Panel builders who wire ovens and plastics machines keep asking us for something that can switch a heater every few seconds for years, because ordinary contactors wear out. I want a one-pole solid state relay with its own heat sink, ready to mount. It has to switch heaters and solenoid valves up to 18 A on 400 V, 50 Hz mains in 40 °C cabinet air. The controller gives 24 V DC and can spare 25 mA, and people must see whether the signal is on. Plan for 100,000 a year.

It gets one 22.5 mm slot on a 35 mm rail to IEC 60715 (7.5 or 15 mm deep, lips 1 or 1.5 mm thick). Keep it under 105 mm tall, 135 mm deep and 260 g. Some customers have painted backplates with M4 holes 90 mm apart instead, and bare metal must be earthed either way. Each power connection takes up to two 6 mm² wires, and the control side takes 0.5 to 2.5 mm². The wires may hang on it with 40 N. No finger may reach anything live (IP20). An electrician should push it onto the rail with less than 80 N, and swap a dead one with just a screwdriver and without undoing the control wires. Leave a place for a channel label and for our clip-on monitor, which has four 2.8 mm square pegs, 4 mm long, 15.2 mm apart across and 14.9 mm along.

Factory cost has to stay under €12. We mould, stamp and assemble small electrical parts. We have no welding line, and the soldering oven is nearly full: apart from circuit boards, it can spare one pass per unit.

**Design reasoning**

**What 18 A in a 22.5 mm slot means**

I size the power path for 20 A, a tenth over the brief. A thyristor drops about 1.1 V, so allow 22 W at 20 A and 20 W at 18 A. That heat must leave through a body only 22.5 mm wide. Mains at 440 V (10 % high) peaks at 622 V, so I take 1,600 V chips and a 510 V AC varistor across the output.

The other load is the hanging wires. They pull about 83 mm in front of the rail, and the rail is 35 mm high, so 40 × 83 / 35 = 95 N tries to tear the foot's top off the rail.

**Choices that set the layout**

| Choice | Option | At the brief's limits | Result |
|---|---|---|---|
| Fins | Three, running back from the face | Die tongues 65 mm long and 9.5 mm wide, 7:1; the outer two faces lie against the neighbours | Loses |
| | Seven a side, off a central spine | Gaps at most 9.5 mm deep and at least 6.6 mm wide, 1.4:1; the spine also reaches the foot | Chosen |
| Switch | One triac | 20 W through one chip's footprint, about 13 K across the ceramic | Loses |
| | Two thyristors, back to back | 10 W each, about 6.5 K | Chosen |
| Rail foot | Moulded plastic | Stands under load on a sink near 100 °C, and earths nothing | Loses |
| | Steel strip | Keeps its strength, and earths the sink to the rail | Chosen |
| Control wires | Fixed terminals | Wires come off at every swap | Loses |
| | Pull-off plug | Wires stay in the plug | Chosen |

The ceramic figures come from 0.63 mm of alumina at 24 W/mK under a 6.35 mm square chip: 0.00063 / (24 × 0.00004) = 0.65 K/W.

**Getting 20 W into the air**

The sink is 77 mm high and 68.8 mm deep, with 1.2 mm fins at 7.8 mm. Its cooled outline is about 417 mm, so 417 × 77 gives 320 cm². At 10 W/m²K for convection and radiation together, the rise is 20 / (0.032 × 10) = 62 K. That puts the sink near 102 °C and the chips near 110 °C, an estimate still to be tested. In a packed row the neighbours block most radiation: at about 7 W/m²K the rise is 20 / (0.032 × 7) = 89 K, and the chips, near 137 °C, pass their usual 125 °C limit.

From the chips, heat passes through the alumina, a 3 mm copper heat plate and a 0.1 mm paste film. Two M4 screws press the plate down. At 1.5 N·m each pulls about 1.5 / (0.2 × 0.004) = 1,900 N. Steel sleeves carry this straight to the plate, so the plastic doesn't relax the joint.

**One oven pass for the power stage**

Heat plate, ceramic, chips, jumpers, terminal bars and gate leads stack on solder preforms and go through the oven once. The frame is moulded round the bars and leads, so it holds them in place and goes through too. That rules out PBT, which melts at about 225 °C; PPS melts at about 280 °C.

Each bar is 1 mm copper with two 3 mm legs that pass the module screw: 18 / (2 × 3 × 1) = 3 A/mm². The frame grips the bar, so wire forces stay off its solder. Silicone gel floods the well to 1.2 mm above the board.

**Wires and fingers**

The clamp washer opens 5.0 mm above the bar, with 4.2 mm beside the screw for each wire. Backed right off, it comes up under a well narrower than itself, so it can't fall out. The terminal cover's entry is split by a rib into two openings 5.7 mm wide.

The control plug has two poles at 5.08 mm. Its lifting cages clamp the wires, and sprung forks grip two pins on the board. The lamp and both optocoupler inputs share one series current, which keeps the draw low.

**Holding the rail, opening with a screwdriver**

Two fixed hooks take the top lip, because the wire pull lands there. Below are a fixed kerb, which sets the recess to 35.8 mm, and a sprung catch with 2.5 mm of travel. A 1.5 mm lip stops 0.4 mm short of the hooks' roots, and the standard allows rails 35.3 mm wide, so they need 35.3 + 0.4 = 35.7 mm; a recess of 35.5 mm would be 0.2 mm too small. With 2.3 mm of travel the catch would clear such a lip by only 0.05 mm; 2.5 mm makes that 0.25 mm.

The lip must also land on the catch's lead-in, or pushing can't move the catch. The widest 1.5 mm lip ends 2.5 mm below the nose's tip. The lead-in slants at 42° over the last 3.05 mm of the jaw's 4.6 mm depth, so it starts 3.05 × tan 42° = 2.75 mm below the tip. A jaw 3.9 mm deep would start it at 2.1 mm, and the lip would land on the catch's flat end. A flatter slant would reach as far, but take more push. The spring (0.6 mm wire, 3.6 mm mean diameter, six coils) has a rate of 79,000 × 0.6⁴ / (8 × 3.6³ × 6) = 4.6 N/mm. I set it to about 13 N at rest, so it reaches 13 + 4.6 × 2.5 = 24.5 N fully back.

The ears step back 4.7 mm and the jaws only 4.6 mm, so the same foot lies flat on a panel. Its open slots take M4 screws 90 mm apart.

With no welding, the foot is held to the sink by two folded lugs, a staked tab and two tapping screws. The cost aim settles where the screws go: they bite into a ribbed channel extruded in the spine, so the back needs no drilling, and all machining is on one face.

**Pieces, materials, processes**

| Piece | Material | Process and what it asks |
|---|---|---|
| Heat sink | Aluminium 6063-T6 | Extruded, sawn, anodised; then one face skimmed, drilled, tapped. Rounded roots and tips |
| Foot, rail catch | Steel S355, 0.8 and 1 mm | Progressive die, zinc. One thickness, bend reliefs |
| Rail spring | Spring steel | Coiled |
| Heat plate | Copper ETP | Compound die, which leaves it flat; nickel |
| Substrate and its foils | Alumina; copper OFHC | Tape-cast and fired; foils blanked and direct-bonded |
| Terminal bars, jumpers, gate leads | Copper ETP | Progressive die |
| Base frame | PPS-GF40 | Injection moulded round bars and leads; 0.5° draft |
| Housing, two identical terminal covers | PBT-GF30 V0 | Injection moulded; side slides for windows and grooves |
| Light guide; tag, plug body | PC V0; PA6 V0 | Injection moulded |
| Header pins, plug screws | Brass C260; steel 23MnB4 | Cold headed |
| Plug contacts | Phosphor bronze | Progressive die, tinned |
| Plug cages | 42CrMo4 | Metal injection moulded, tapped, hardened |
| Sleeves | Steel S235 | Sawn from tube |
| Control board, gel | FR4, silicone | Board assembled; gel poured under vacuum |

Bought: thyristor chips, varistor, paste film, M4 × 30 module screws with spring washers, terminal screws with clamp washers, square nuts and tapping screws.

**Order of assembly**

1. Mould the frame round the bars and leads, drop in the nuts, and fold the bars' seats over them.
2. Stack the power stage and solder it in one pass.
3. Stake the board to the frame, solder its leads, and pour the gel.
4. Fit the terminal screws. Put the light guide and covers in the housing and snap it on.
5. Fit the catch and spring to the foot, and the foot to the sink.
6. Screw the module down on its paste, then add tag and plug.

**Check against the brief**

| Target | Verdict |
|---|---|
| 18 A, 400 V, 40 °C air | To be tested; chips estimated near 110 °C in free air. A packed row misses by estimate: it needs more fin area, or gaps if the buyer agrees, then its own test |
| Switching every few seconds for years | Not shown: one cycle in 3 s makes about 10 million a year; the solder's fatigue life must be worked out from the chips' temperature swing |
| Solenoid valves | To be tested: turn-off into a coil, and whether the leak holds a small valve |
| 24 V DC, 25 mA | To be tested; estimated 19 mA |
| Signal visible | Met, by the lamp and light guide |
| 22.5 mm slot | 22.5 mm nominal, with no spare: all tolerance must lie below it, and a full row is to be tested |
| 105 mm tall, 135 mm deep | Met: 95 mm, and 120.3 mm over ears and plug; 130.6 mm off the backplate on a 15 mm rail |
| 260 g | Met: 230 g |
| Both rail types | Met at nominal sizes only: with 1.5 mm lips, hooks and kerb leave 35.8 − 0.4 = 35.4 mm for the widest rail's 35.3 mm, the catch's lead-in starts 0.25 mm beyond the lip, and the catch overlaps the lip by about 1 mm. Hooks and kerb have only 0.1 mm to spare, so the kerb must drop further by the bends' tolerance, and the widest rails are to be tested |
| M4 holes 90 mm apart | Met; the terminal covers stand 3 mm from the screws' axes, so the screwdriver's shaft must be under 6 mm |
| Earthing | Through foot and rail, or by a lug on an M5 screw in the sink's port on painted panels; resistance to be tested |
| Two 6 mm² wires; 0.5 to 2.5 mm² control | Met: 5.0 × 4.2 mm a side for cores up to 3.9 mm; 2.7 × 3 mm entry for about 2.4 mm |
| 40 N wire pull | To be tested; about 48 N on each hook |
| IP20 | To be tested with the standard finger |
| Push-on under 80 N | To be tested; estimated 42 to 68 N |
| Screwdriver swap, control wires left on | Met: the plug pulls off, and a blade in the 1.5 mm gap between sink and catch tail opens the catch |
| Label and monitor | Sockets met: four, 3 mm square, 5 mm deep. The tag pocket lies between them, so the monitor would hide the label; the tag needs another place |
| No welding, one oven pass | Met; the foils are bonded to the ceramic beforehand, without solder |
| €12 | Not costed; every piece must be priced at 100,000 a year before release. Served by the extruded screw channel, one machined face, one cover for both ends and bought fasteners |

Weak spots still open, to put to the buyer: a few milliamps leak when off, so it isn't an isolator, and the upstream switch must be locked for service. The potted module can't be repaired, only swapped. A short circuit needs a semiconductor fuse upstream, still to be chosen. The sink can burn hands; its warning mark isn't in the model yet.

design.py (build123d, millimetres) builds the pieces and their assembly, and ends with product, the parts list, where each made piece names the folder of its shop programs. Its other words: bodies: what moves as one, the first standing still; joins: how the copies of a body hold; joints: a tree, each at 0 in the pose drawn; holds_by: the pair that keeps a setting, or hand, or load; stops: copies that meet at the end of a range; couples: gears, screws, belts and cables; followers: pushed along until they touch; springs: their two ends; order: each copy with the way it comes from, and how far; show: about six seconds of the product at work; stands: false if it is held, hung or bolted down; mounted: what a wall, door or bench holds; comes_out: pulls right out; window: a spring in windows of both bodies; in_place: wound, tied or threaded where it sits; limbs: a latch, tab or flap that bends as part of its piece; carries: the load of its use; yearly: how many are made in a year; spec: the ratings, loads, sizes and flows of such a product; turn: leaves its place by turning; tools: tool points with their payload. Part 1 of 2:

FILE: design.py
"""One-pole solid state contactor, 20 A 460 V, on a heat sink with a rail foot."""
from math import pi, radians, tan

from build123d import *


# The pieces are drawn lying on their backs: x across, y toward the line terminal,
# z toward the front. Levels (_Z) count from the heat sink's face.
WIDTH, HEIGHT = 22.5, 95
WALL, DRAFT, PLAY = 1.2, 0.5, 0.1
SIDES = (1, -1)

# Heat sink
SINK_H, SINK_D, FLANGE_T, ROOT_R, TIP_R = 77, 68.8, 3.6, 0.6, 0.5
FINS, FIN_T, FIN_FIRST, FIN_PITCH = 7, 1.2, 11.3, 7.8
SPINE_W, BOSS_W, PORT_BOSS_W = 3.6, 6.4, 7.4
REAR_W, REAR_T = 18, 1.6
PORT_D, PORT_NOTCH = 4.6, (2.5, 5.2)  # earth port for the installer's thread-forming M5 screw
CHANNEL_W, CHANNEL_D, CHANNEL_MOUTH = 2.7, 9.5, (3.5, 1)  # screw channel, ISO 1478 ST3.5
GROOVE_D, GROOVE_PITCH, GROOVES = 0.4, 1.3, 6
MOUNT_Y, M4, M4_PITCH, M4_CLEAR = 23.8, 4, 0.7, 4.5  # SSR module: two M4 at 47.6
TAP_DRILL, TAP_DEPTH, DRILL_DEPTH = 3.3, 8, 10

# Foot; z = 0 is the floor that lies on the rail
SHEET, BEND_R, PUNCH_R = 0.8, 0.65, 0.4
FOOT_W, EAR_STEP, EAR_R, EAR_SLOT, EAR_PITCH = 19.5, 4.7, 1, 4.6, 90
RELIEF, RELIEF_X, CARRIER_Y = 1.3, 7.9, (2, 6.2)
LUG_Y, LUG_BEND_X, LUG_L = (31.6, 36.2), 8.5, 6
RIB_X, RIB_H = 9.7, 2.3
RIB_SPANS = [(RELIEF - LUG_Y[0], CARRIER_Y[0] - RELIEF), (CARRIER_Y[1] + RELIEF, LUG_Y[0] - RELIEF)]
TAB_W, TAB_H, TAB_GAP, TAB_WINDOW_Y, TAB_ROOT, STAKE = 4.4, 3.2, 1, 34.5, 0.6, (0.9, 1.3, 0.5)
FOOT_SCREWS, FOOT_HOLE = [(0, -22.8), (0, 25.7)], 3.8  # beside the jaws, outside the rail
# DIN rail IEC 60715, 35 x 7.5 or 15 (lips 1 or 1.5): two fixed hooks above, a fixed kerb and a sprung catch below
RECESS, LIP_SLOT, JAW_H = 35.5, (1.1, 1.6), 4.6  # so deep that the catch's lead-in reaches past the widest rail
HOOK_X, HOOK_L, HOOK_REACH, HOOK_MOUTH = 6, 3.8, 2.5, 1.9
KERB_W, KERB_H, KERB_LEAN, KERB_WINDOW_Y = 12, 1.9, 10, (-19.7, -15.7)
KERB_DROP = 0.3  # below the recess, for rails 35.3 wide with lips 1.5 thick
CATCH_W, CATCH_T, CATCH_R, CATCH_Y, CATCH_TRAVEL = 15, 1, 0.8, (-35.6, -19.9), 2.5
CATCH_REACH, CATCH_ANGLE, LEAD_ANGLE, NOSE_R = 2.3, 55, 42, 0.2
SPRING_Y, SPRING_D, SPRING_WIRE, SPRING_L = -31, 4.2, 0.6, 8.8
PEG_W, PEG_L, TAIL_W, TAIL_Y, TAIL_H, TAIL_WINDOW_Y = 2.2, (3, 1), 8, -40.5, 4, -37.2

# Housing
FRONT_Z, BROW_Z, SEAM_Z, REAR_Z = 29.5, 25.2, 5.5, 0.3
NOSE_W, NOSE_Y, LIP_Y, SHOULDER_Y, BASE_Y, SKIRT_Y = 12.2, 42, 40.2, 39.3, 39.3, 38.3
CORNER_R, EDGE_R = 1, 0.5
WELL_D, WELL_Z = 10, 23
TERMINAL_Y, ACCESS_D, ACCESS_Z, CLAMP_Z = 34.3, 7.5, 18.2, 16.3
SOCKET, SOCKET_Z = 3, 24.5  # for an add-on module
SOCKETS = [(side * 7.6, y) for side in SIDES for y in (21.3, 6.4)]
TAG_W, TAG_H, TAG_T, TAG_Y, NOTCH = 20, 7, 1, 12.3, (6, 2)
TAG_LEG, TAG_LEG_X, TAG_LEG_L, TAG_BARB, TAG_CATCH = (0.8, 3), 7, 5, 0.5, 1.5
RECESS_W, RECESS_Y, RECESS_Z = 10.2, (-20.6, 2.9), 28
LAMP, LENS_D, LENS_RISE = (-7.7, 0.9), 4, 0.9
GUIDE_EARS, GUIDE_STUB, GUIDE_GRIP = (1.6, 5.2), 2, 0.05
WINDOW_Y, WINDOW_H, WINDOW_L, KEY_H = 30, 6.8, 4.6, 13
BARRIER_W, BARRIER_Y, CHEEK_L = 14.8, 29.2, 7.6

# Terminal cover
COVER_W, NECK_W, BRIM_T = 19.6, 17.4, 0.9
ENTRY_W, ENTRY_Z, TOOTH = 12.4, (11.2, 18.4), (3, 1, 2)
RUNNER_W, RUNNER_Y, RUNNER_T = 19.4, 38.6, 0.9
GUARD_Y, GUARD_Z = 39.5, 14.2  # finger guard under the tooth

# Power stage
PASTE_T, PLATE, PLATE_T, PLATE_R = 0.1, (19.6, 62), 3, 1.5
CERAMIC, CERAMIC_T, FOIL_T, FOIL_BORDER, FOIL_R = (17, 36), 0.63, 0.3, 1.3, 0.4
PAD_GAP, PAD_HEAD = 1, 6.2
CHIP, CHIP_T, CHIP_AT = 6.35, 0.4, (-3.85, -2.3)
JUMPER_W, JUMPER_T, JUMPER_R, JUMPER_L, JUMPER_RISE, JUMPER_TOP, JUMPER_Y = 3.6, 0.8, 0.7, 11.6, 1.3, 2.4, -3.2
GATE_X, CATHODE_X = -5.8, -3.6
LEAD_W, LEAD_T, LEAD_R, LEAD_FOOT, LEAD_TAIL = 1, 0.3, 0.25, 0.9, 0.7
VARISTOR_D, VARISTOR_T, VARISTOR_H, VARISTOR_Y, VARISTOR_PITCH, VARISTOR_WIRE = 9, 6, 6, 14.6, 5, 0.6
BAR_W, BAR_T, BAR_R, BAR_Z, BAR_FORK, BAR_CORNERS = 14.4, 1, 0.8, 10.5, 8.4, (0.5, 1.5)
BAR_TOE_Y, BAR_CRANK_Y, BAR_RISER_Y, BAR_END_Y = 11.2, 15.2, 29.3, 38.3
STRIP_Z, GEL_Z = 7, 20  # where the bars and leads enter the frame; the gel floods the board

# Base frame, sleeves and board
FRAME_W, POT, TUBE_D, NUT_BOSS_W, CUP_Z, APRON_W, BARB, BARB_H = 19.8, (17.7, 38), 8.6, 11.6, 4.5, 14.6, 0.9, 5.8
BEAM_Y, BEAM_T, STUD_X, STUD_D, STUD_HEAD = 9.3, 2.4, 4.8, 1.8, (3, 0.9)
SLEEVE_D, SLEEVE_WALL = 6, 0.8
BOARD, BOARD_T, BOARD_Z, BOARD_R, HOLE_PLAY = (17.4, 37.6), 1.6, 17.2, 1, 0.2
FILL_AT, FILL_D = (-0.5, -15.3), 3  # the gel is poured through the board
# The board's parts: a case with its solder (length, width, height), its place and its angle
DIP6, SOD123, C1812, C0805 = (11.2, 7.8, 3.9), (4.3, 1.9, 2.5), (5.6, 3.5, 2), (3, 1.5, 1.2)
R1206, R0805, LED0603 = (4.1, 1.8, 0.9), (2.9, 1.5, 0.8), (2.5, 1, 0.9)
TOP_PARTS = {"U1": (DIP6, -4.4, 1.8, 90), "U2": (DIP6, 4.4, 1.8, 90), "D1": (SOD123, 2.54, -13.2, 90), "D3": (SOD123, 4.6, -16.8, 0),
             "C1": (C0805, -1.6, -11.8, 180), "C2": (C1812, 6.2, 14.6, 90), "C3": (C1812, -6.2, 14.6, 90),
             "R1": (R1206, -4.7, -16.8, 180), "R2": (R1206, -6.7, -13.2, 90), "R3": (R1206, 6.7, -13.2, 90)}
BACK_PARTS = {"D2": (LED0603, -LAMP[0], LAMP[1], 270), "R4": (R1206, -5.6, 6.7, 180), "R5": (R0805, 4.7, 11.4, 180), "R6": (R0805, -4.7, 11.4, 0),
              "R7": (R1206, 5.9, 14.3, 180), "R8": (R1206, -5.9, 14.3, 0), "R9": (R1206, 2.5, 16.8, 180), "R10": (R1206, -2.5, 16.8, 0)}

# Bought fasteners; a head is its diameter, height and edge radius
MODULE_SCREW_L, MODULE_HEAD, LOBE_D, FLUTE_D, FLUTE_CIRCLE = 30, (8, 3.1, 1.9), 3.9, 1.6, 4.4  # ISO 14583
WASHER_D, WASHER_BORE, WASHER_T = 9, 4.3, 1  # DIN 6796, its hollow toward the head, tightened to 1.5 N m; drawn flat
TERMINAL_HEAD, TERMINAL_SLOT = (7, 2.6, 0.8), (1, 1.1)
TERMINAL_SCREW_L, NECK_D = 8, 3.3  # backed right off, it runs out of its nut
CLAMP, CLAMP_T, CLAMP_GRIP, NUT, NUT_T = (11.2, 7.4), 1.2, 0.5, 7, 3.2
FOOT_SCREW_D, FOOT_SCREW_L, FOOT_HEAD = 3.5, 9.5, (7, 2.6, 1.3)  # ISO 7049

# Control plug, 5.08 pitch; its origin is on the socket's floor, between the screws
POLE_PITCH, PLUG_Y, PLUG_Z, PLUG_L = 5.08, -9.1, 23.5, 22.5
PLUG_W = 10.6  # at the rear, drafted to two pitches at the face
COLLAR_Y, COLLAR_L, BODY_Y, BODY_L = (-5.7, 6.8), 9, (-4.9, 5.8), 21
GRIP_Y, LABEL_Y, LABEL_L, CHIN_Y, CHIN_L = (-4.1, 6.5), 2.4, 22.1, (-4.2, -2.9), 16.1
MOUTH_D, SCREW_HEAD_D, CROSS, SLOT = 4, 3.8, (2.3, 0.7, 1.3), (0.7, 0.8)
# Inside the plug
M25, M25_PITCH, SCREW_L, SCREW_HEAD_H, SCREW_CROWN = 2.5, 0.45, 7, 1.7, 0.5
THROAT_D, NIB_W = 3.6, 1  # the throat passes a 0.6 x 3.5 blade
CAGE, CAGE_R, CAGE_ROOF, CAGE_FLOOR, CAGE_WINDOW = (3.8, 4), 0.4, 2.5, 2.9, (2.7, 3.2)  # its floor shuts the entry behind it
CELL_W, CELL_Y, CELL_L, FORK_ROOM = 4.3, (-2.3, 4.1), 18.3, (0.7, 8)
CONTACT_T, CONTACT_R, CONTACT_Z, CONTACT_END, TONGUE_W = 0.5, 1.5, 12.9, 1, 2.5
FORK_W, FORK_SLOT, FORK_BELLY, FORK_GAP, FORK_L = 3.4, 1.4, 2.1, 0.8, 7.5
SHANK_W, SHANK_Z, SHANK_BARB = 4, (8.5, 10.9), 0.25
WIRE_ENTRY, FUNNEL = (2.7, 3), 0.3
LATCH_W, LATCH_T, LATCH_L, LATCH_GAP, BEAD, BEAD_Z = 5, 1.1, 7.5, 1, 0.5, 1.1
PIN_D, PIN_Y, PIN_L, PIN_TAIL, PIN_COLLAR = 1, 3.75, 9.7, 2.6, (1.8, 0.6)

# Levels and places that follow
FRAME_Z = PASTE_T + PLATE_T
CERAMIC_Z = FRAME_Z + FOIL_T
PAD_Z = CERAMIC_Z + CERAMIC_T
CHIP_Z = PAD_Z + FOIL_T
GATE_Z = CHIP_Z + CHIP_T
CEILING_Z, PANEL_Z = FRONT_Z - WALL, RECESS_Z - WALL
TAG_CATCH_Z, SILL_Z = FRONT_Z - TAG_T - TAG_LEG_L + 2 * PLAY, SEAM_Z - 2 * PLAY  # where the barbs catch
RIM_Z, DECK_Z = WELL_Z - WALL, (STRIP_Z - BAR_T / 2 - WALL, STRIP_Z + BAR_T / 2 + WALL)
FOOT_Z = -SINK_D - SHEET
SEAT_Z = CONTACT_Z + SCREW_L
THROAT_Z = (SEAT_Z + SCREW_HEAD_H + PLUG_L) / 2
CLAMP_RANGE = [CLAMP_Z - ACCESS_Z, CLAMP_Z - CLAMP_T - CLAMP_GRIP - BAR_Z - BAR_T]
CAGE_TRAVEL = CAGE_WINDOW[1] - CONTACT_T
ENDS = [Rot(0, 0, 0), Rot(0, 0, 180)]  # line end, load end
POLES = [(-side * POLE_PITCH / 2, 0) for side in SIDES]  # plus, minus
LEADS_X = [side * x for side in SIDES for x in (GATE_X, CATHODE_X)]
STUDS = [(side * STUD_X, -BEAM_Y) for side in SIDES]
LEAD_HOLES = [(-x, BEAM_Y) for x in LEADS_X]  # in the board, which lies face down
VARISTOR_HOLES = [(side * VARISTOR_PITCH / 2, VARISTOR_Y) for side in SIDES]
PIN_HOLES = [(-x, PLUG_Y + PIN_Y) for x, _ in POLES]

# Centre lines of the bent strips
STEP_Y, RAIL_Y, WEB_Z, SLIDE_Z = (SINK_H + SHEET) / 2, RECESS / 2, SHEET / 2, -(CATCH_T + PLAY) / 2
EAR_LINE = [(0, WEB_Z), (STEP_Y, WEB_Z), (STEP_Y, WEB_Z - EAR_STEP), (HEIGHT / 2, WEB_Z - EAR_STEP)]
RIB_LINE = [(RELIEF_X, WEB_Z), (RIB_X, WEB_Z), (RIB_X, RIB_H)]
HOOK_LINE = [(RELIEF_X, WEB_Z), (HOOK_X, WEB_Z), (HOOK_X, -JAW_H)]
HOOK_ROOT_X, HOOK_WINDOW_Y = HOOK_X + SHEET / 2 + BEND_R, (RAIL_Y - HOOK_REACH - TAB_GAP, RAIL_Y + HOOK_L + TAB_GAP)
KERB_Y = (BEND_R + SHEET / 2) * tan(radians(45 + KERB_LEAN / 2)) - BEND_R - SHEET - RAIL_Y - KERB_DROP
KERB_LINE = [(KERB_WINDOW_Y[0], WEB_Z), (KERB_Y, WEB_Z), (KERB_Y - (WEB_Z + KERB_H) * tan(radians(KERB_LEAN)), -KERB_H)]
CATCH_LINE = [(0, SLIDE_Z), ((CATCH_W - CATCH_T) / 2, SLIDE_Z), ((CATCH_W - CATCH_T) / 2, -JAW_H)]
TAIL_LINE = [(CATCH_Y[0], SLIDE_Z), (TAIL_Y, SLIDE_Z), (TAIL_Y, TAIL_H)]
BAR_LINE = [(BAR_TOE_Y, CHIP_Z + BAR_T / 2), (BAR_CRANK_Y, CHIP_Z + BAR_T / 2), (BAR_CRANK_Y + STRIP_Z - CHIP_Z - BAR_T / 2, STRIP_Z),
            (BAR_RISER_Y, STRIP_Z), (BAR_RISER_Y, BAR_Z + BAR_T / 2), (BAR_END_Y, BAR_Z + BAR_T / 2)]
UPRIGHT_Z = BAR_Z + BAR_END_Y - BAR_RISER_Y - 2 * BAR_R - BAR_T / 2 + pi / 2 * (BAR_R + 0.38 * BAR_T)  # the bar's end before it is folded
UPRIGHT_LINE = [*BAR_LINE[:-2], (BAR_RISER_Y, UPRIGHT_Z)]
HEEL_Y = (LEAD_FOOT + LEAD_T) / 2 + LEAD_R
LEAD_LINE = [(-LEAD_FOOT / 2, GATE_Z + LEAD_T / 2), (HEEL_Y, GATE_Z + LEAD_T / 2), (HEEL_Y, STRIP_Z), (BEAM_Y, STRIP_Z), (BEAM_Y, BOARD_Z + BOARD_T + LEAD_TAIL)]
ARCH = CHIP_T + JUMPER_RISE
JUMPER_LINE = [(x, z + JUMPER_T / 2) for x, z in [(-JUMPER_L / 2, CHIP_T), (-JUMPER_TOP / 2 - JUMPER_RISE, CHIP_T), (-JUMPER_TOP / 2, ARCH),
                                                  (JUMPER_TOP / 2, ARCH), (JUMPER_TOP / 2 + ARCH, 0), (JUMPER_L / 2, 0)]]
CONTACT_LINE = [(PIN_Y, CONTACT_END), (PIN_Y, CONTACT_Z - CONTACT_T / 2), (-CAGE[1] / 2 - PLAY, CONTACT_Z - CONTACT_T / 2)]

# The jaws from the side. Each has a flat that holds the rail's lip, and a slant that draws a thin lip to the floor;
# the catch's nose also has a heel that slides on the foot, and a lead-in.
HOOK_PROFILE = [(RAIL_Y, -LIP_SLOT[0]), (RAIL_Y + LIP_SLOT[0] - LIP_SLOT[1], -LIP_SLOT[1]), (RAIL_Y - HOOK_REACH, -HOOK_MOUTH), (RAIL_Y - HOOK_REACH, -JAW_H)]
SOLE_Z = SLIDE_Z + CATCH_T / 2
NECK_Z, JAW_Z = SOLE_Z - CATCH_T - CATCH_R, -LIP_SLOT[1] - SOLE_Z
NOSE_PROFILE = [(CATCH_REACH - RAIL_Y - (JAW_H + JAW_Z) * tan(radians(LEAD_ANGLE)), -JAW_H), (CATCH_REACH - RAIL_Y, JAW_Z),
                ((SOLE_Z - JAW_Z) / tan(radians(CATCH_ANGLE)) - RAIL_Y, JAW_Z), (-RAIL_Y, SOLE_Z),
                (CATCH_Y[1] + TAB_GAP, SOLE_Z), (CATCH_Y[1] + TAB_GAP, NECK_Z), (CATCH_Y[1], NECK_Z)]

# Outlines: the plug's side and the pad; halves of the contact's fork, the header pin and the plug screw's head
PLUG_PROFILE = [(COLLAR_Y[0], 0), (COLLAR_Y[1], 0), (COLLAR_Y[1], COLLAR_L), (BODY_Y[1], COLLAR_L), (BODY_Y[1], BODY_L),
                (GRIP_Y[1], BODY_L), (GRIP_Y[1], LABEL_L), (LABEL_Y, LABEL_L), (LABEL_Y, PLUG_L), (GRIP_Y[0], PLUG_L), (GRIP_Y[0], BODY_L),
                (CHIN_Y[1], BODY_L), (CHIN_Y[0], CHIN_L), (BODY_Y[0], CHIN_L), (BODY_Y[0], COLLAR_L), (COLLAR_Y[0], COLLAR_L)]
PAD_X, PAD_Y = CERAMIC[0] / 2 - FOIL_BORDER, CERAMIC[1] / 2 - FOIL_BORDER
PAD_OUTLINE = [(PAD_X, PAD_Y), (-PAD_X, PAD_Y), (-PAD_X, PAD_HEAD + PAD_GAP - PAD_Y), (-PAD_GAP / 2, PAD_HEAD + PAD_GAP - PAD_Y),
               (-PAD_GAP / 2, PAD_Y - PAD_HEAD), (PAD_X, PAD_Y - PAD_HEAD)]
FORK_OUTLINE = [(0, CONTACT_END + FORK_L), (FORK_SLOT / 2, CONTACT_END + FORK_L), (FORK_BELLY / 2, CONTACT_END + 2), (FORK_GAP / 2, CONTACT_END + 1),
                (FORK_SLOT / 2, CONTACT_END), (FORK_W / 2, CONTACT_END), (FORK_W / 2, SHANK_Z[0]), (SHANK_W / 2 + SHANK_BARB, SHANK_Z[0]),
                (SHANK_W / 2, SHANK_Z[1]), (TONGUE_W / 2, SHANK_Z[1])]
PIN_PROFILE = [(0, -PIN_TAIL), (PIN_D / 2, -PIN_TAIL), (PIN_D / 2, 0), (PIN_COLLAR[0] / 2, 0), (PIN_COLLAR[0] / 2, PIN_COLLAR[1]),
               (PIN_D / 2, PIN_COLLAR[1]), (PIN_D / 2, PIN_L - PIN_D / 2), (PIN_D / 3, PIN_L), (0, PIN_L)]
SCREW_HEAD = [(SCREW_HEAD_D / 2, 0), (SCREW_HEAD_D / 2, SCREW_HEAD_H), (M25 / 2, SCREW_HEAD_H + SCREW_CROWN), (0, SCREW_HEAD_H + SCREW_CROWN)]


def level(z):
    return Plane.XY.offset(z)


def band(width, low, high, mode=Mode.ADD):
    """A rectangle on the sketch's upright centre line, from low to high."""
    with Locations((0, (low + high) / 2)):
        Rectangle(width, abs(high - low), mode=mode)


def extrude_down(top, bottom, mode=Mode.ADD):
    """Extrudes the sketch on level top down to level bottom, with draft."""
    mirror(extrude(amount=top - bottom, taper=DRAFT, mode=Mode.PRIVATE), level(top), mode=mode)


def bent(line, thickness, radius):
    """The section of a strip that is bent along a centre line."""
    with BuildSketch() as section:
        with BuildLine():
            FilletPolyline(*line, radius=radius + thickness / 2)
        trace(line_width=thickness)
    return section.sketch


def tube(outside, bore, length):
    with BuildPart() as ring:
        with BuildSketch():
            Circle(outside / 2)
            Circle(bore / 2, mode=Mode.SUBTRACT)
        extrude(amount=length)
    return ring.part


def slab(size, thickness, radius=FOIL_R):
    with BuildPart() as layer:
        with BuildSketch():
            RectangleRounded(*size, radius)
        extrude(amount=thickness)
    return layer.part


def revolved(profile):
    with BuildPart() as turned:
        with BuildSketch(Plane.XZ):
            Polygon(*profile, align=None)
        revolve()
    return turned.part


def sink_section(skim=0):
    """The extruded section, its face on y = 0; skim is the stock left on that face."""
    fins = [FIN_FIRST + n * FIN_PITCH for n in range(FINS)]
    with BuildSketch() as section:
        band(WIDTH, -skim, FLANGE_T)
        band(SPINE_W, 0, SINK_D)
        band(BOSS_W, 0, fins[0])
        band(PORT_BOSS_W, fins[4], fins[5])
        band(BOSS_W, fins[-1], SINK_D)
        band(REAR_W, SINK_D - REAR_T, SINK_D)
        with Locations([(0, y) for y in fins]):
            Rectangle(WIDTH, FIN_T)
        fillet([v for v in section.vertices() if abs(v.X) < PORT_BOSS_W], ROOT_R)
        fillet([v for v in section.vertices() if abs(v.X) > PORT_BOSS_W and v.Y > FLANGE_T / 2], TIP_R)
        with Locations((0, (fins[4] + fins[5]) / 2)):
            Circle(PORT_D / 2, mode=Mode.SUBTRACT)
            Rectangle(*PORT_NOTCH, mode=Mode.SUBTRACT)
        band(CHANNEL_W, SINK_D - CHANNEL_D, SINK_D, Mode.SUBTRACT)
        band(CHANNEL_MOUTH[0], SINK_D - CHANNEL_MOUTH[1], SINK_D, Mode.SUBTRACT)
        middle = SINK_D - (CHANNEL_D + CHANNEL_MOUTH[1]) / 2  # the walls' grooves are half a pitch apart, like the thread
        with Locations([(side * CHANNEL_W / 2, middle + side * GROOVE_PITCH / 4) for side in SIDES]), GridLocations(0, GROOVE_PITCH, 1, GROOVES):
            RegularPolygon(GROOVE_D, 4, mode=Mode.SUBTRACT)
    return section.sketch


def make_heat_sink():
    """Drawn upright, as it is extruded."""
    with BuildPart() as sink:
        extrude(sink_section(), SINK_H / 2, both=True)
        with Locations(Plane.XZ), GridLocations(0, 2 * MOUNT_Y, 1, 2):
            CounterBoreHole(TAP_DRILL / 2, M4 / 2, TAP_DEPTH, DRILL_DEPTH)
    return sink.part


def make_foot(fold=180):
    """fold: how far the lugs are closed round the sink's rear flange."""
    with BuildPart() as foot:
        # Web and stepped ears, slotted for M4 panel screws
        with BuildSketch(Plane.YZ):
            add(bent(EAR_LINE, SHEET, BEND_R))
        extrude(amount=FOOT_W / 2, both=True)
        fillet(foot.edges().filter_by(Axis.Z).group_by(Axis.Y)[-1], EAR_R)
        with BuildSketch():
            SlotCenterPoint((0, HEIGHT / 2), (0, EAR_PITCH / 2), EAR_SLOT)
        extrude(amount=-EAR_STEP, mode=Mode.SUBTRACT)
        mirror(about=Plane.XZ)
        # Reliefs; windows for the tab, the hooks, the kerb, the catch's tail and the spring; the screws' holes
        with BuildSketch(level(SHEET)):
            band(FOOT_W, -LUG_Y[0], CARRIER_Y[0])
            band(FOOT_W, CARRIER_Y[1], LUG_Y[1] + RELIEF)
            Rectangle(2 * RELIEF_X, HEIGHT, mode=Mode.SUBTRACT)
            band(TAB_W + 2 * TAB_GAP, TAB_WINDOW_Y, HEIGHT / 2)
            band(2 * HOOK_ROOT_X, *HOOK_WINDOW_Y)
            band(KERB_W + 2 * TAB_GAP, *KERB_WINDOW_Y)
            band(TAIL_W + 3 * PLAY, -HEIGHT / 2, TAIL_WINDOW_Y)
            with Locations((0, SPRING_Y)):
                Rectangle(SPRING_D + 2 * PLAY, SPRING_L)
            with Locations(FOOT_SCREWS):
                Circle(FOOT_HOLE / 2)
        extrude(amount=-SHEET - BEND_R - TAB_ROOT, mode=Mode.SUBTRACT)
        # Tab that lies on the sink's top, raised and staked at fitting
        with BuildSketch(Plane.XZ.offset(-SINK_H / 2)) as tab:
            band(TAB_W, -BEND_R - TAB_ROOT, TAB_H)
            fillet(tab.vertices().group_by(Axis.Y)[-1], PUNCH_R)
        extrude(amount=-SHEET)
        with Locations([(side * TAB_W / 2, SINK_H / 2 + SHEET - STAKE[2] / 2, TAB_H) for side in SIDES]):  # its staked corners
            Cone(*STAKE, rotation=(-90, 0, 0), mode=Mode.SUBTRACT)
        # Side ribs, and lugs round the rear flange
        edges = []
        for low, high in RIB_SPANS:
            with BuildSketch(Plane.XZ.offset(-high)):
                add(bent(RIB_LINE, SHEET, BEND_R))
            edges.append(extrude(amount=high - low))
        with BuildSketch(Plane.XZ.offset(-LUG_Y[1])):
            with BuildLine():
                root = Line((RELIEF_X, WEB_Z), (LUG_BEND_X, WEB_Z))
                curl = JernArc(root @ 1, root % 1, (REAR_T + SHEET) / 2, fold)
                PolarLine(curl @ 1, LUG_L - curl.length, fold)
            trace(line_width=SHEET)
        edges.append(extrude(amount=LUG_Y[1] - LUG_Y[0]))
        # Hooks that hang on the rail, the kerb under it, and the collar that guides the catch
        with BuildSketch(Plane.XZ.offset(-RAIL_Y)):
            add(bent(HOOK_LINE, SHEET, BEND_R))
        edges.append(extrude(amount=-HOOK_L))
        with BuildSketch(Plane.YZ.offset(HOOK_X)) as jaw:
            Polygon(*HOOK_PROFILE, (RAIL_Y, -JAW_H), align=None)
            fillet(jaw.vertices().group_by(Axis.X)[0], PUNCH_R)
        edges.append(extrude(amount=SHEET / 2, both=True))
        mirror(edges, Plane.YZ)
        with BuildSketch(Plane.YZ):
            add(bent(KERB_LINE, SHEET, BEND_R))
        extrude(amount=KERB_W / 2, both=True)
        with Locations(FOOT_SCREWS[0]):
            add(tube(FOOT_HOLE + SHEET, FOOT_HOLE, 2 * SLIDE_Z))
    return foot.part


def make_rail_catch():
    """A greased channel that slides under the head of the lower foot screw. Its tail is bent forward after fitting:
    a screwdriver between it and the sink prises the catch open."""
    with BuildPart() as catch:
        with BuildSketch(Plane.XZ.offset(-CATCH_Y[1])):
            add(bent(CATCH_LINE, CATCH_T, CATCH_R))
        extrude(amount=CATCH_Y[1] - CATCH_Y[0])
        with BuildSketch(Plane.YZ.offset((CATCH_W - CATCH_T) / 2)) as nose:
            Polygon(*NOSE_PROFILE, (CATCH_Y[1], -JAW_H), align=None)
            fillet(nose.vertices().sort_by(Axis.X)[-1], NOSE_R)
        extrude(amount=CATCH_T / 2, both=True)
        mirror(about=Plane.YZ)
        with BuildSketch(Plane.YZ):
            add(bent(TAIL_LINE, CATCH_T, CATCH_R))
        extrude(amount=TAIL_W / 2, both=True)
        with BuildSketch():  # fork round the foot's collar; spring window with a peg at each end
            SlotCenterPoint((0, -RAIL_Y), (0, FOOT_SCREWS[0][1] + PLAY), FOOT_HOLE + SHEET + 2 * PLAY)
            with Locations((0, SPRING_Y)):
                Rectangle(SPRING_D + 2 * PLAY, SPRING_L)
                Rectangle(PEG_W, SPRING_L, mode=Mode.SUBTRACT)
                band(PEG_W, PEG_L[0] - SPRING_L / 2, SPRING_L / 2 - PEG_L[1])
        extrude(amount=-JAW_H, mode=Mode.SUBTRACT)
    return catch.part


def make_rail_spring():
    return tube(SPRING_D, SPRING_D - 2 * SPRING_WIRE, SPRING_L)  # the room that its coils take


def make_sleeve():
    """Flush with the well: the module screw holds housing and frame down, and the sleeve takes its load to the heat plate."""
    return tube(SLEEVE_D, SLEEVE_D - 2 * SLEEVE_WALL, WELL_Z - FRAME_Z)


def housing_room():
    """The hollow of the housing, less the walls round its wells and pockets."""
    with BuildPart() as room:
        for half, top in ((LIP_Y, BROW_Z - WALL), (SHOULDER_Y, CEILING_Z)):
            with BuildSketch(level(REAR_Z)):
                Rectangle(WIDTH - 2 * WALL, 2 * (half - WALL))
            extrude(amount=top - REAR_Z, taper=DRAFT)
        fillet(room.faces().sort_by(Axis.Z)[-1].edges(), EDGE_R)
        # Open ends for the covers, hollow noses
        for width, half, top in ((NECK_W + 6 * PLAY, NOSE_Y + WALL, BROW_Z), (NOSE_W - 2 * WALL, NOSE_Y - WALL, CEILING_Z)):
            with BuildSketch(level(REAR_Z)):
                Rectangle(width, 2 * half)
            extrude(amount=top - REAR_Z, taper=DRAFT)
        # Steps of the side walls, and notches for the frame's keys
        with BuildSketch(level(REAR_Z)):
            with Locations(ENDS):
                band(WIDTH + 2 * WALL, SKIRT_Y, NOSE_Y)
            Rectangle(WIDTH + 2 * WALL, KEY_H + 3 * PLAY)
        extrude(amount=SEAM_Z - REAR_Z, taper=DRAFT)
        # Walls behind the front's wells
        for y, bore, z in ((MOUNT_Y, WELL_D, RIM_Z), (TERMINAL_Y, ACCESS_D, ACCESS_Z)):
            with BuildSketch(level(CEILING_Z)), GridLocations(0, 2 * y, 1, 2):
                Circle(bore / 2 + WALL)
            extrude_down(CEILING_Z, z, Mode.SUBTRACT)
        for places, (width, height), z in (
            (SOCKETS, (SOCKET + 2 * WALL, SOCKET + 2 * WALL), SOCKET_Z - WALL),
            ([(0, TAG_Y + NOTCH[1] / 2)], (WIDTH, TAG_H + NOTCH[1] + 2 * WALL), CEILING_Z - TAG_T),
            ([(side * (TAG_LEG_X + TAG_CATCH / 2), TAG_Y) for side in SIDES], (TAG_CATCH, TAG_LEG[1]), TAG_CATCH_Z),  # catches for the tag
            ([(0, sum(RECESS_Y) / 2)], (PLUG_W + 2 * WALL + 3 * PLAY, RECESS_Y[1] - RECESS_Y[0] + 2 * WALL), PANEL_Z),
            ([(0, PLUG_Y + sum(COLLAR_Y) / 2)], (PLUG_W + 2 * WALL + 3 * PLAY, COLLAR_Y[1] - COLLAR_Y[0] + 2 * WALL), PLUG_Z - WALL),
            ([LAMP], (LENS_D + 2 * WALL, LENS_D + 2 * WALL), PANEL_Z),
            ([(0, side * BARRIER_Y) for side in SIDES], (BARRIER_W, WALL), BAR_Z + BAR_T + PLAY),  # wire stops
            ([(side * (BARRIER_W - WALL) / 2, end * (BARRIER_Y + CHEEK_L / 2)) for side in SIDES for end in SIDES],
             (WALL, CHEEK_L), BAR_Z + BAR_T + PLAY),  # cheeks that guide the wires and hold the bars' seats down
        ):
            with BuildSketch(level(CEILING_Z)), Locations(places):
                Rectangle(width, height)
            extrude_down(CEILING_Z, z, Mode.SUBTRACT)
        # Notch for the plug's detent, and funnels for the header pins
        with BuildSketch(level(PLUG_Z - WALL)), Locations((0, PLUG_Y + COLLAR_Y[0])):
            band(LATCH_W + LATCH_GAP, -2 * WALL, 0)
        extrude(amount=WALL + BEAD_Z + BEAD, taper=DRAFT)
        with Locations((0, PLUG_Y + PIN_Y, PLUG_Z - WALL / 2)), Locations(POLES):
            Cone(PIN_D / 2 + WALL / 2 + 2 * PLAY, PIN_D / 2 + 2 * PLAY, WALL)
    return room.part


def make_housing():
    with BuildPart() as housing:
        with BuildSketch(level(REAR_Z)):
            RectangleRounded(WIDTH, 2 * SHOULDER_Y, CORNER_R)
        extrude(amount=FRONT_Z - REAR_Z, taper=DRAFT)
        with BuildSketch(level(BROW_Z)):
            RectangleRounded(NOSE_W, 2 * NOSE_Y, CORNER_R)
        extrude(amount=FRONT_Z - BROW_Z, taper=DRAFT)
        fillet(housing.faces().sort_by(Axis.Z)[-1].edges(), EDGE_R)
        with BuildSketch(level(REAR_Z)):
            RectangleRounded(WIDTH, 2 * LIP_Y, CORNER_R)
        extrude(amount=BROW_Z - REAR_Z, taper=DRAFT)
        add(housing_room(), mode=Mode.SUBTRACT)
        # Pockets: add-on sockets, tag, its prying notch, plug recess, plug socket
        for places, size, z in (
            (SOCKETS, (SOCKET, SOCKET), SOCKET_Z),
            ([(0, TAG_Y)], (TAG_W + 2 * PLAY, TAG_H + 2 * PLAY), FRONT_Z - TAG_T),
            ([(0, TAG_Y + (TAG_H + NOTCH[1]) / 2)], NOTCH, FRONT_Z - TAG_T - 2 * PLAY),
            ([(side * (TAG_LEG_X - TAG_BARB / 2), TAG_Y) for side in SIDES], (TAG_LEG[0] + TAG_BARB + 2 * PLAY, TAG_LEG[1] + 4 * PLAY), TAG_CATCH_Z),
            ([(0, sum(RECESS_Y) / 2)], (RECESS_W, RECESS_Y[1] - RECESS_Y[0]), RECESS_Z),
            ([(0, PLUG_Y + sum(COLLAR_Y) / 2)], (PLUG_W + 3 * PLAY, COLLAR_Y[1] - COLLAR_Y[0] + 3 * PLAY), PLUG_Z),
        ):
            with BuildSketch(level(FRONT_Z)), Locations(places):
                Rectangle(*size)
            extrude_down(FRONT_Z, z, Mode.SUBTRACT)
        # Screw wells
        for y, bore, z in ((MOUNT_Y, WELL_D, WELL_Z), (MOUNT_Y, SLEEVE_D + 4 * PLAY, RIM_Z), (TERMINAL_Y, ACCESS_D, ACCESS_Z)):
            with BuildSketch(level(FRONT_Z)), GridLocations(0, 2 * y, 1, 2):
                Circle(bore / 2)
            extrude_down(FRONT_Z, z, Mode.SUBTRACT)
        with Locations((*LAMP, FRONT_Z)):
            Hole((LENS_D - GUIDE_GRIP) / 2, FRONT_Z - PANEL_Z)
        # Snap windows
        with Locations((0, 0, SILL_Z + WINDOW_L / 2)), GridLocations(0, 2 * WINDOW_Y, 1, 2):
            Box(WIDTH, WINDOW_H, WINDOW_L, mode=Mode.SUBTRACT)
    return housing.part


def make_terminal_cover():
    """Slides in under the housing's lips; the frame shuts it in."""
    with BuildPart() as cover:
        with BuildSketch(level(SEAM_Z + PLAY)) as section:  # the load end takes the same cover, brim and all
            band(COVER_W, NOSE_Y - BRIM_T, NOSE_Y)
            fillet(section.vertices().group_by(Axis.Y)[-1], BRIM_T - 2 * PLAY)
            band(NECK_W, RUNNER_Y - RUNNER_T, NOSE_Y)
        extrude(amount=BROW_Z - SEAM_Z - 2 * PLAY)
        with BuildSketch(level(SEAM_Z + PLAY)):
            band(RUNNER_W, RUNNER_Y - RUNNER_T, RUNNER_Y)
        extrude(amount=BROW_Z - WALL - SEAM_Z - 3 * PLAY)
        with BuildSketch():
            RectangleRounded(NECK_W - 2 * WALL, 2 * (NOSE_Y - WALL), WALL / 3)
        extrude(amount=BROW_Z, mode=Mode.SUBTRACT)
        with BuildSketch(Plane.XZ) as plan:  # rounded corners; wire entry, with a tooth that parts two wires
            band(COVER_W, SEAM_Z + PLAY, BROW_Z - PLAY)
            fillet(plan.vertices(), CORNER_R)
            band(ENTRY_W, 0, ENTRY_Z[1], Mode.SUBTRACT)
            root, tip, length = TOOTH
            with Locations((0, ENTRY_Z[1])):
                Polygon((root / 2, 0), (-root / 2, 0), (-tip / 2, -length), (tip / 2, -length), align=None)
        extrude(amount=-NOSE_Y, mode=Mode.INTERSECT)
        with BuildSketch(Plane.XZ.offset(BRIM_T - NOSE_Y)):  # front wall, and the finger guard
            band(NECK_W, BROW_Z - PLAY - WALL, BROW_Z - PLAY)
            band(tip, GUARD_Z, BROW_Z - PLAY)
        extrude(amount=NOSE_Y - BRIM_T - GUARD_Y)
    return cover.part


def potting_room():
    """The well, drafted both ways from the moulded-in strips."""
    with BuildPart() as room:
        with BuildSketch(level(RIM_Z)):
            RectangleRounded(*POT, EDGE_R)
        extrude_down(RIM_Z, STRIP_Z)
        with BuildSketch(level(FRAME_Z)):
            RectangleRounded(*POT, EDGE_R)
        extrude(amount=STRIP_Z - FRAME_Z, taper=DRAFT)
    return room.part


def make_base_frame(inserts, staked=True):
    """Moulded round the bars and gate leads, which it anchors, and holds on the substrate while they are soldered."""
    end = RUNNER_Y - RUNNER_T - 3 * PLAY
    with BuildPart() as frame:
        for half, z in ((end, ACCESS_Z), (POT[1] / 2 + WALL, RIM_Z)):  # walls that screen the terminals from the snap windows, and the well's
            with BuildSketch(level(SEAM_Z)):
                Rectangle(FRAME_W, 2 * half)
            extrude(amount=z - SEAM_Z, taper=DRAFT)
        for size in ((FRAME_W, 2 * BASE_Y), (WIDTH - PLAY, KEY_H)):  # plinth, and keys flush with the housing's sides
            with BuildSketch(level(SEAM_Z)):
                Rectangle(*size)
            extrude_down(SEAM_Z, REAR_Z)
        with BuildSketch():  # seat of the heat plate
            Rectangle(*[size + 3 * PLAY for size in PLATE])
        extrude(amount=FRAME_Z, taper=DRAFT, mode=Mode.SUBTRACT)
        add(potting_room(), mode=Mode.SUBTRACT)
        # Terminal bays, and hollows under their decks
        with BuildSketch(level(RIM_Z)) as bays:
            with Locations(ENDS):
                band(POT[0], POT[1] / 2 + WALL - 2 * PLAY, BASE_Y)
            fillet(bays.vertices(), EDGE_R)
        extrude_down(RIM_Z, DECK_Z[1], Mode.SUBTRACT)
        for far, z in ((end, DECK_Z[0]), (BASE_Y, SEAM_Z - WALL)):
            with BuildSketch() as hollows:
                with Locations(ENDS):
                    band(FRAME_W - 2 * WALL, POT[1] / 2 + WALL, far - WALL)
                fillet(hollows.vertices(), EDGE_R)
            extrude(amount=z, taper=DRAFT, mode=Mode.SUBTRACT)
        # Nut pockets with cups for the screws' ends, and aprons under the wire entries
        for width, span, z in ((NUT_BOSS_W, (TERMINAL_Y - NUT / 2, BASE_Y), BAR_Z), (APRON_W, (RUNNER_Y, NOSE_Y - WALL - PLAY), ENTRY_Z[0])):
            with BuildSketch(level(SEAM_Z)), Locations(ENDS):
                band(width, *span)
            extrude(amount=z - SEAM_Z, taper=DRAFT)
        with BuildSketch(level(DECK_Z[0])), GridLocations(0, 2 * TERMINAL_Y, 1, 2):
            Circle(NUT / 2 + WALL / 2)
        extrude_down(DECK_Z[0], CUP_Z - WALL)
        with BuildSketch(level(BAR_Z)), GridLocations(0, 2 * TERMINAL_Y, 1, 2):
            Rectangle(NUT + 3 * PLAY, NUT + 3 * PLAY)
        extrude_down(BAR_Z, BAR_Z - NUT_T, Mode.SUBTRACT)
        with BuildSketch(level(BAR_Z)), GridLocations(0, 2 * TERMINAL_Y, 1, 2):
            Circle(M4_CLEAR / 2 + 2 * PLAY)
        extrude_down(BAR_Z, CUP_Z, Mode.SUBTRACT)
        # Tubes that insulate the module screws
        for diameter, mode in ((TUBE_D, Mode.ADD), (SLEEVE_D + 6 * PLAY, Mode.SUBTRACT)):
            with BuildSketch(level(FRAME_Z)), GridLocations(0, 2 * MOUNT_Y, 1, 2):
                Circle(diameter / 2)
            extrude(amount=RIM_Z - FRAME_Z, taper=DRAFT, mode=mode)
        # Two beams carry the board: one holds the gate leads, the other has studs that are hot-staked over it
        with BuildSketch(level(STRIP_Z)) as beams, GridLocations(0, 2 * BEAM_Y, 1, 2):
            Rectangle(FRAME_W - WALL, BEAM_T)
        extrude(amount=BOARD_Z - STRIP_Z, taper=DRAFT)
        extrude(beams.sketch, -WALL)
        with BuildSketch(level(BOARD_Z)), Locations(STUDS):
            Circle(STUD_D / 2)
        extrude(amount=BOARD_T)
        head = STUD_HEAD[0] if staked else STUD_D
        with BuildSketch(level(BOARD_Z + BOARD_T)), Locations(STUDS):
            Circle(head / 2)
        extrude(amount=STUD_HEAD[1] * (STUD_HEAD[0] / head) ** 2)
        # Barbs for the housing's windows
        with BuildSketch(*[Plane.XZ.offset(side * WINDOW_Y) for side in SIDES]):
            with Locations((FRAME_W / 2, SEAM_Z)):
                Polygon((-PLAY, 0), (BARB, 0), (BARB, BARB), (-PLAY, WINDOW_L), align=None)
            mirror(about=Plane.YZ)
        extrude(amount=BARB_H / 2, both=True)
        for insert in inserts:
            add(insert, mode=Mode.SUBTRACT)
    return frame.part


def make_tag():
    with BuildPart() as tag:
        with BuildSketch():
            Rectangle(TAG_W, TAG_H)
        extrude(amount=TAG_T)
        with BuildSketch(Plane.XZ):  # snap legs
            with Locations((TAG_LEG_X + TAG_LEG[0] / 2, -TAG_LEG_L)):
                Polygon((0, TAG_LEG_L), (-TAG_LEG[0], TAG_LEG_L), (-TAG_LEG[0], -WALL), (-PLAY, -WALL), (TAG_BARB, -TAG_BARB / 2), (TAG_BARB, 0), (0, 0), align=None)
            mirror(about=Plane.YZ)
        extrude(amount=TAG_LEG[1] / 2, both=True)
    return tag.part


def make_light_guide():
    """Pressed into the housing up to its ears; its stub stands over the lamp. z = 0 is the ears' face."""
    rim, shoulder, end = FRONT_Z - PANEL_Z, RIM_Z + PLAY - PANEL_Z, GEL_Z + 3 * PLAY - PANEL_Z
    with BuildPart() as guide:
        with BuildSketch(Plane.XZ):
            with BuildLine():
                Polyline((0, rim + LENS_RISE), (0, end), (GUIDE_STUB / 2, end), (GUIDE_STUB / 2, shoulder),
                         (LENS_D / 2 - PLAY, shoulder), (LENS_D / 2, 0), (LENS_D / 2, rim))
                TangentArc((0, rim + LENS_RISE), (LENS_D / 2, rim), tangent=(1, 0))
            make_face()
        revolve()
        with BuildSketch():
            Rectangle(*GUIDE_EARS)
        extrude(amount=-WALL)
    return guide.part


def make_heat_plate(thickness=PLATE_T):
    """So thick that the substrate, soldered on, bows it by less than the paste fills."""
    with BuildPart() as plate:
        add(slab(PLATE, thickness, PLATE_R))
        with GridLocations(0, 2 * MOUNT_Y, 1, 2):
            Hole(M4_CLEAR / 2)
    return plate.part


def make_thermal_pad():
    return make_heat_plate(PASTE_T)


def make_substrate():
    return slab(CERAMIC, CERAMIC_T)


def make_substrate_backing():
    return slab([size - 2 * FOIL_BORDER for size in CERAMIC], FOIL_T)


def make_substrate_pad():
    with BuildPart() as pad:
        with BuildSketch() as outline:
            Polygon(*PAD_OUTLINE, align=None)
            fillet(outline.vertices(), FOIL_R)
        extrude(amount=FOIL_T)
    return pad.part


def make_thyristor():
    return slab((CHIP, CHIP), CHIP_T, PLAY)


def make_jumper():
    with BuildPart() as jumper:
        with BuildSketch(Plane.XZ):
            add(bent(JUMPER_LINE, JUMPER_T, JUMPER_R))
        extrude(amount=JUMPER_W / 2, both=True)
    return jumper.part


def make_gate_lead():
    """A flat foot on the chip, a limp arm to the frame's beam, and a pin for the board."""
    with BuildPart() as lead:
        with BuildSketch(Plane.YZ):
            add(bent(LEAD_LINE, LEAD_T, LEAD_R))
        extrude(amount=LEAD_W / 2, both=True)
    return lead.part


def make_varistor():
    with BuildPart() as varistor:
        with Locations((0, 0, VARISTOR_H)):
            Cylinder(VARISTOR_D / 2, VARISTOR_T, rotation=(90, 0, 0))
        fillet(varistor.edges().filter_by(GeomType.CIRCLE), VARISTOR_T / 4)
        with BuildSketch(level(VARISTOR_H)), GridLocations(VARISTOR_PITCH, 0, 2, 1):  # leads, cropped behind the board
            Circle(VARISTOR_WIRE / 2)
        extrude(amount=-VARISTOR_H - BOARD_T - LEAD_TAIL)
    return varistor.part


def make_terminal_bar(folded=True):
    """Its seat stands upright in the mould, and is folded down over the nut afterwards."""
    with BuildPart() as bar:
        with BuildSketch(Plane.YZ):
            add(bent(BAR_LINE if folded else UPRIGHT_LINE, BAR_T, BAR_R))
        extrude(amount=BAR_W / 2, both=True)
        along, through = (Axis.Y, Axis.Z) if folded else (Axis.Z, Axis.Y)
        fillet(bar.edges().filter_by(through).group_by(along)[-1], BAR_CORNERS[1])
        fillet(bar.edges().filter_by(Axis.Z).group_by(Axis.Y)[0], BAR_CORNERS[0])
        with BuildSketch():  # two cranked legs pass the module screw
            SlotCenterPoint((0, BAR_TOE_Y), (0, MOUNT_Y), BAR_FORK)
        extrude(amount=BAR_Z, mode=Mode.SUBTRACT)
        with Locations(Pos(0, TERMINAL_Y, BAR_Z) if folded else Location((0, BAR_RISER_Y, UPRIGHT_Z - BAR_END_Y + TERMINAL_Y), (90, 0, 0))):
            Hole(M4_CLEAR / 2)
    return bar.part


def board_room():
    """What the board takes with its parts and solder."""
    with BuildPart() as room:
        add(slab(BOARD, BOARD_T, BOARD_R))
        for parts, face, way in ((TOP_PARTS, BOARD_T, 1), (BACK_PARTS, 0, -1)):
            for case, x, y, angle in parts.values():
                with Locations(Location((x, y, face + way * case[2] / 2), angle)):
                    Box(*case)  # the gel closes round the case and its leads
        with Locations(FILL_AT):
            Hole(FILL_D / 2)
    return room.part


def make_gel(potted):
    with BuildPart() as gel:
        add(potting_room())
        split(bisect_by=level(GEL_Z), keep=Keep.BOTTOM)
        for piece in potted:
            add(piece, mode=Mode.SUBTRACT)
    return gel.solids().sort_by(SortBy.VOLUME)[-1]


def make_control_board():
    """Its top, with the parts, faces the power stage."""
    with BuildPart() as board:
        add(slab(BOARD, BOARD_T, BOARD_R))
        for holes, pin in ((LEAD_HOLES, LEAD_W), (PIN_HOLES, PIN_D), (VARISTOR_HOLES, VARISTOR_WIRE), (STUDS, STUD_D)):
            with Locations(holes):
                Hole((pin + HOLE_PLAY) / 2)
        with Locations(FILL_AT):
            Hole(FILL_D / 2)
    return board.part


def make_header_pin():
    return revolved(PIN_PROFILE)


def plug_room():
    """The two cells of the plug and the slit that frees its latch, open to the rear."""
    with BuildPart() as room:
        for top, length in ((CELL_Y[1], CELL_L), (CELL_Y[1] + FORK_ROOM[0], FORK_ROOM[1])):
            with BuildSketch(), Locations(POLES):
                band(CELL_W, CELL_Y[0], top)
            extrude(amount=length, taper=DRAFT)
        with BuildSketch(), Locations((0, COLLAR_Y[0])):
            band(LATCH_W + 2 * LATCH_GAP, -LATCH_GAP, LATCH_T + LATCH_GAP)
            band(LATCH_W, -LATCH_GAP, LATCH_T, Mode.SUBTRACT)
        extrude(amount=LATCH_L, taper=DRAFT)
    return room.part


def make_plug_body():
    with BuildPart() as plug:
        with BuildSketch(Plane.YZ) as side:
            Polygon(*PLUG_PROFILE, align=None)
            fillet(side.vertices().group_by(Axis.X)[-1].sort_by(Axis.Y)[-1], EDGE_R)
        extrude(amount=PLUG_W, both=True)
        with BuildSketch():
            band(PLUG_W, *COLLAR_Y)
        extrude(amount=PLUG_L + WALL, taper=DRAFT, mode=Mode.INTERSECT)
        add(plug_room(), mode=Mode.SUBTRACT)
        with BuildSketch(Plane.YZ), Locations((COLLAR_Y[0], 0)):  # the latch's bead snaps into the socket's notch
            Polygon((0, 0), (PLAY, 0), (PLAY, BEAD_Z + BEAD + PLAY), (-BEAD, BEAD_Z), (-BEAD, BEAD_Z - 2 * PLAY), align=None)
        extrude(amount=LATCH_W / 2, both=True)
        with Locations((0, 0, PLUG_L)), Locations(POLES):  # the head's seat takes the screwdriver's push
            CounterBoreHole(M25 / 2 + PLAY, MOUTH_D / 2, PLUG_L - SEAT_Z)
        with BuildSketch(*[Plane.YZ.offset(x) for x, _ in POLES]):  # the head snaps in between two nibs
            Polygon((MOUTH_D / 2, SEAT_Z + SCREW_HEAD_H), (MOUTH_D / 2 + PLAY, THROAT_Z), (MOUTH_D / 2, PLUG_L), (THROAT_D / 2, THROAT_Z), align=None)
            mirror(about=Plane.YZ)
        extrude(amount=NIB_W / 2, both=True)
        for x, _ in POLES:  # funnels for the wires, from below
            for y, flare in ((-CAGE[1] / 2, 0), (BODY_Y[0], FUNNEL)):
                with BuildSketch(Plane.XZ.offset(-y)), Locations((x, CONTACT_Z - CONTACT_T - WIRE_ENTRY[1] / 2)):
                    Rectangle(*[size + 2 * flare for size in WIRE_ENTRY])
            loft(mode=Mode.SUBTRACT)
    return plug.part


def make_plug_contact():
    with BuildPart() as contact:
        with BuildSketch(Plane.YZ):
            add(bent(CONTACT_LINE, CONTACT_T, CONTACT_R))
        extrude(amount=SHANK_W, both=True)
        with BuildSketch(Plane.XZ):
            Polygon(*FORK_OUTLINE, (TONGUE_W / 2, PLUG_L), (0, PLUG_L), align=None)
            mirror(about=Plane.YZ)
        extrude(amount=PLUG_W, both=True, mode=Mode.INTERSECT)
    return contact.part


def make_plug_cage(tapped=True):
    """z = 0 is the underside of its tapped roof."""
    with BuildPart() as cage:
        with BuildSketch(Plane.XZ) as section:
            band(CAGE[0], -CAGE_WINDOW[1] - CAGE_FLOOR, CAGE_ROOF)
            fillet(section.vertices(), CAGE_R)
            band(CAGE_WINDOW[0], -CAGE_WINDOW[1], 0, Mode.SUBTRACT)
        extrude(amount=CAGE[1] / 2, both=True)
        if tapped:
            with Locations((0, 0, CAGE_ROOF)):
                Hole(M25 / 2, CAGE_ROOF)
    return cage.part


def make_plug_screw():
    with BuildPart() as screw:
        add(revolved([(0, -SCREW_L), (M25 / 2, -SCREW_L), (M25 / 2, 0), *SCREW_HEAD]))
        with BuildSketch(level(SCREW_HEAD_H + SCREW_CROWN)), PolarLocations(0, 2, angular_range=180):
            Rectangle(*CROSS[:2])
        extrude(amount=-CROSS[2], mode=Mode.SUBTRACT)
        with Locations((0, 0, SCREW_HEAD_H + SCREW_CROWN)):
            Box(2 * SCREW_HEAD_D, SLOT[0], 2 * SLOT[1], mode=Mode.SUBTRACT)
    return screw.part


def pan_screw(diameter, length, head_d, head_h, edge_r, lobes=False):
    """A bought screw with a six-lobe socket or a cross recess."""
    with BuildPart() as screw:
        add(revolved([(0, -length), (diameter / 2, -length), (diameter / 2, 0), (head_d / 2, 0), (head_d / 2, head_h), (0, head_h)]))
        fillet(screw.edges().sort_by(Axis.Z)[-1], edge_r)
        with BuildSketch(level(head_h)):
            if lobes:  # ISO 10664 no. 20
                Circle(LOBE_D / 2)
                with PolarLocations(FLUTE_CIRCLE / 2, 6):
                    Circle(FLUTE_D / 2, mode=Mode.SUBTRACT)
            else:
                with PolarLocations(0, 2, angular_range=180):
                    Rectangle(diameter, diameter / 4)
        extrude(amount=-0.6 * head_h, mode=Mode.SUBTRACT)
    return screw.part


def make_module_screw():
    return pan_screw(M4, MODULE_SCREW_L, *MODULE_HEAD, lobes=True)


def make_spring_washer():
    return tube(WASHER_D, WASHER_BORE, WASHER_T)


def make_foot_screw():
    return pan_screw(FOOT_SCREW_D, FOOT_SCREW_L, *FOOT_HEAD)


def make_terminal_screw():
    with BuildPart() as screw:
        add(pan_screw(M4, TERMINAL_SCREW_L, *TERMINAL_HEAD))
        with Locations((0, 0, -CLAMP_T - PLAY)):  # the clamp washer is captive on this neck
            add(tube(M4_CLEAR, NECK_D, CLAMP_T + PLAY), mode=Mode.SUBTRACT)
        with Locations((0, 0, TERMINAL_HEAD[1])):
            Box(TERMINAL_SLOT[0], ACCESS_D, 2 * TERMINAL_SLOT[1], mode=Mode.SUBTRACT)
    return screw.part


def make_clamp_washer():
    with BuildPart() as washer:
        add(slab(CLAMP, -CLAMP_T - CLAMP_GRIP))
        with BuildSketch(Plane.XZ), Locations((0, -CLAMP_T - CLAMP_GRIP / 2)):  # its turned-down edges keep the wires in
            Trapezoid(CLAMP[0] - 2 * CLAMP_GRIP, CLAMP_GRIP, 30)
        extrude(amount=CLAMP[1], both=True, mode=Mode.SUBTRACT)
        Hole(NECK_D / 2 + PLAY)
    return washer.part


def make_square_nut():
    with BuildPart() as nut:
        add(slab((NUT, NUT), NUT_T))
        Hole(M4 / 2)
    return nut.part

# Upright, on the lower ear
FACE = Location((0, 0, HEIGHT / 2), (90, 0, 0))
FOOT = FACE * Pos(0, 0, FOOT_Z)
PLUG = FACE * Pos(0, PLUG_Y, PLUG_Z)

if __name__ == "__main__":
    backing = Pos(0, 0, FRAME_Z) * make_substrate_backing()
    substrate = Pos(0, 0, CERAMIC_Z) * make_substrate()
    pads = [end * Pos(0, 0, PAD_Z) * make_substrate_pad() for end in ENDS]
    chips = [end * Pos(*CHIP_AT, CHIP_Z) * make_thyristor() for end in ENDS]
    jumpers = [end * Pos(0, JUMPER_Y, CHIP_Z) * make_jumper() for end in ENDS]
    leads = [Pos(x, 0) * make_gate_lead() for x in LEADS_X]
    bars = [end * make_terminal_bar() for end in ENDS]
    frame = make_base_frame([*bars, *leads])
    face_down = Location((0, 0, BOARD_Z + BOARD_T), (0, 180, 0))
    pins = [Pos(x, PLUG_Y + PIN_Y, BOARD_Z + BOARD_T) * make_header_pin() for x, _ in POLES]
    varistor = Location((0, VARISTOR_Y, BOARD_Z), (0, 180, 0)) * make_varistor()
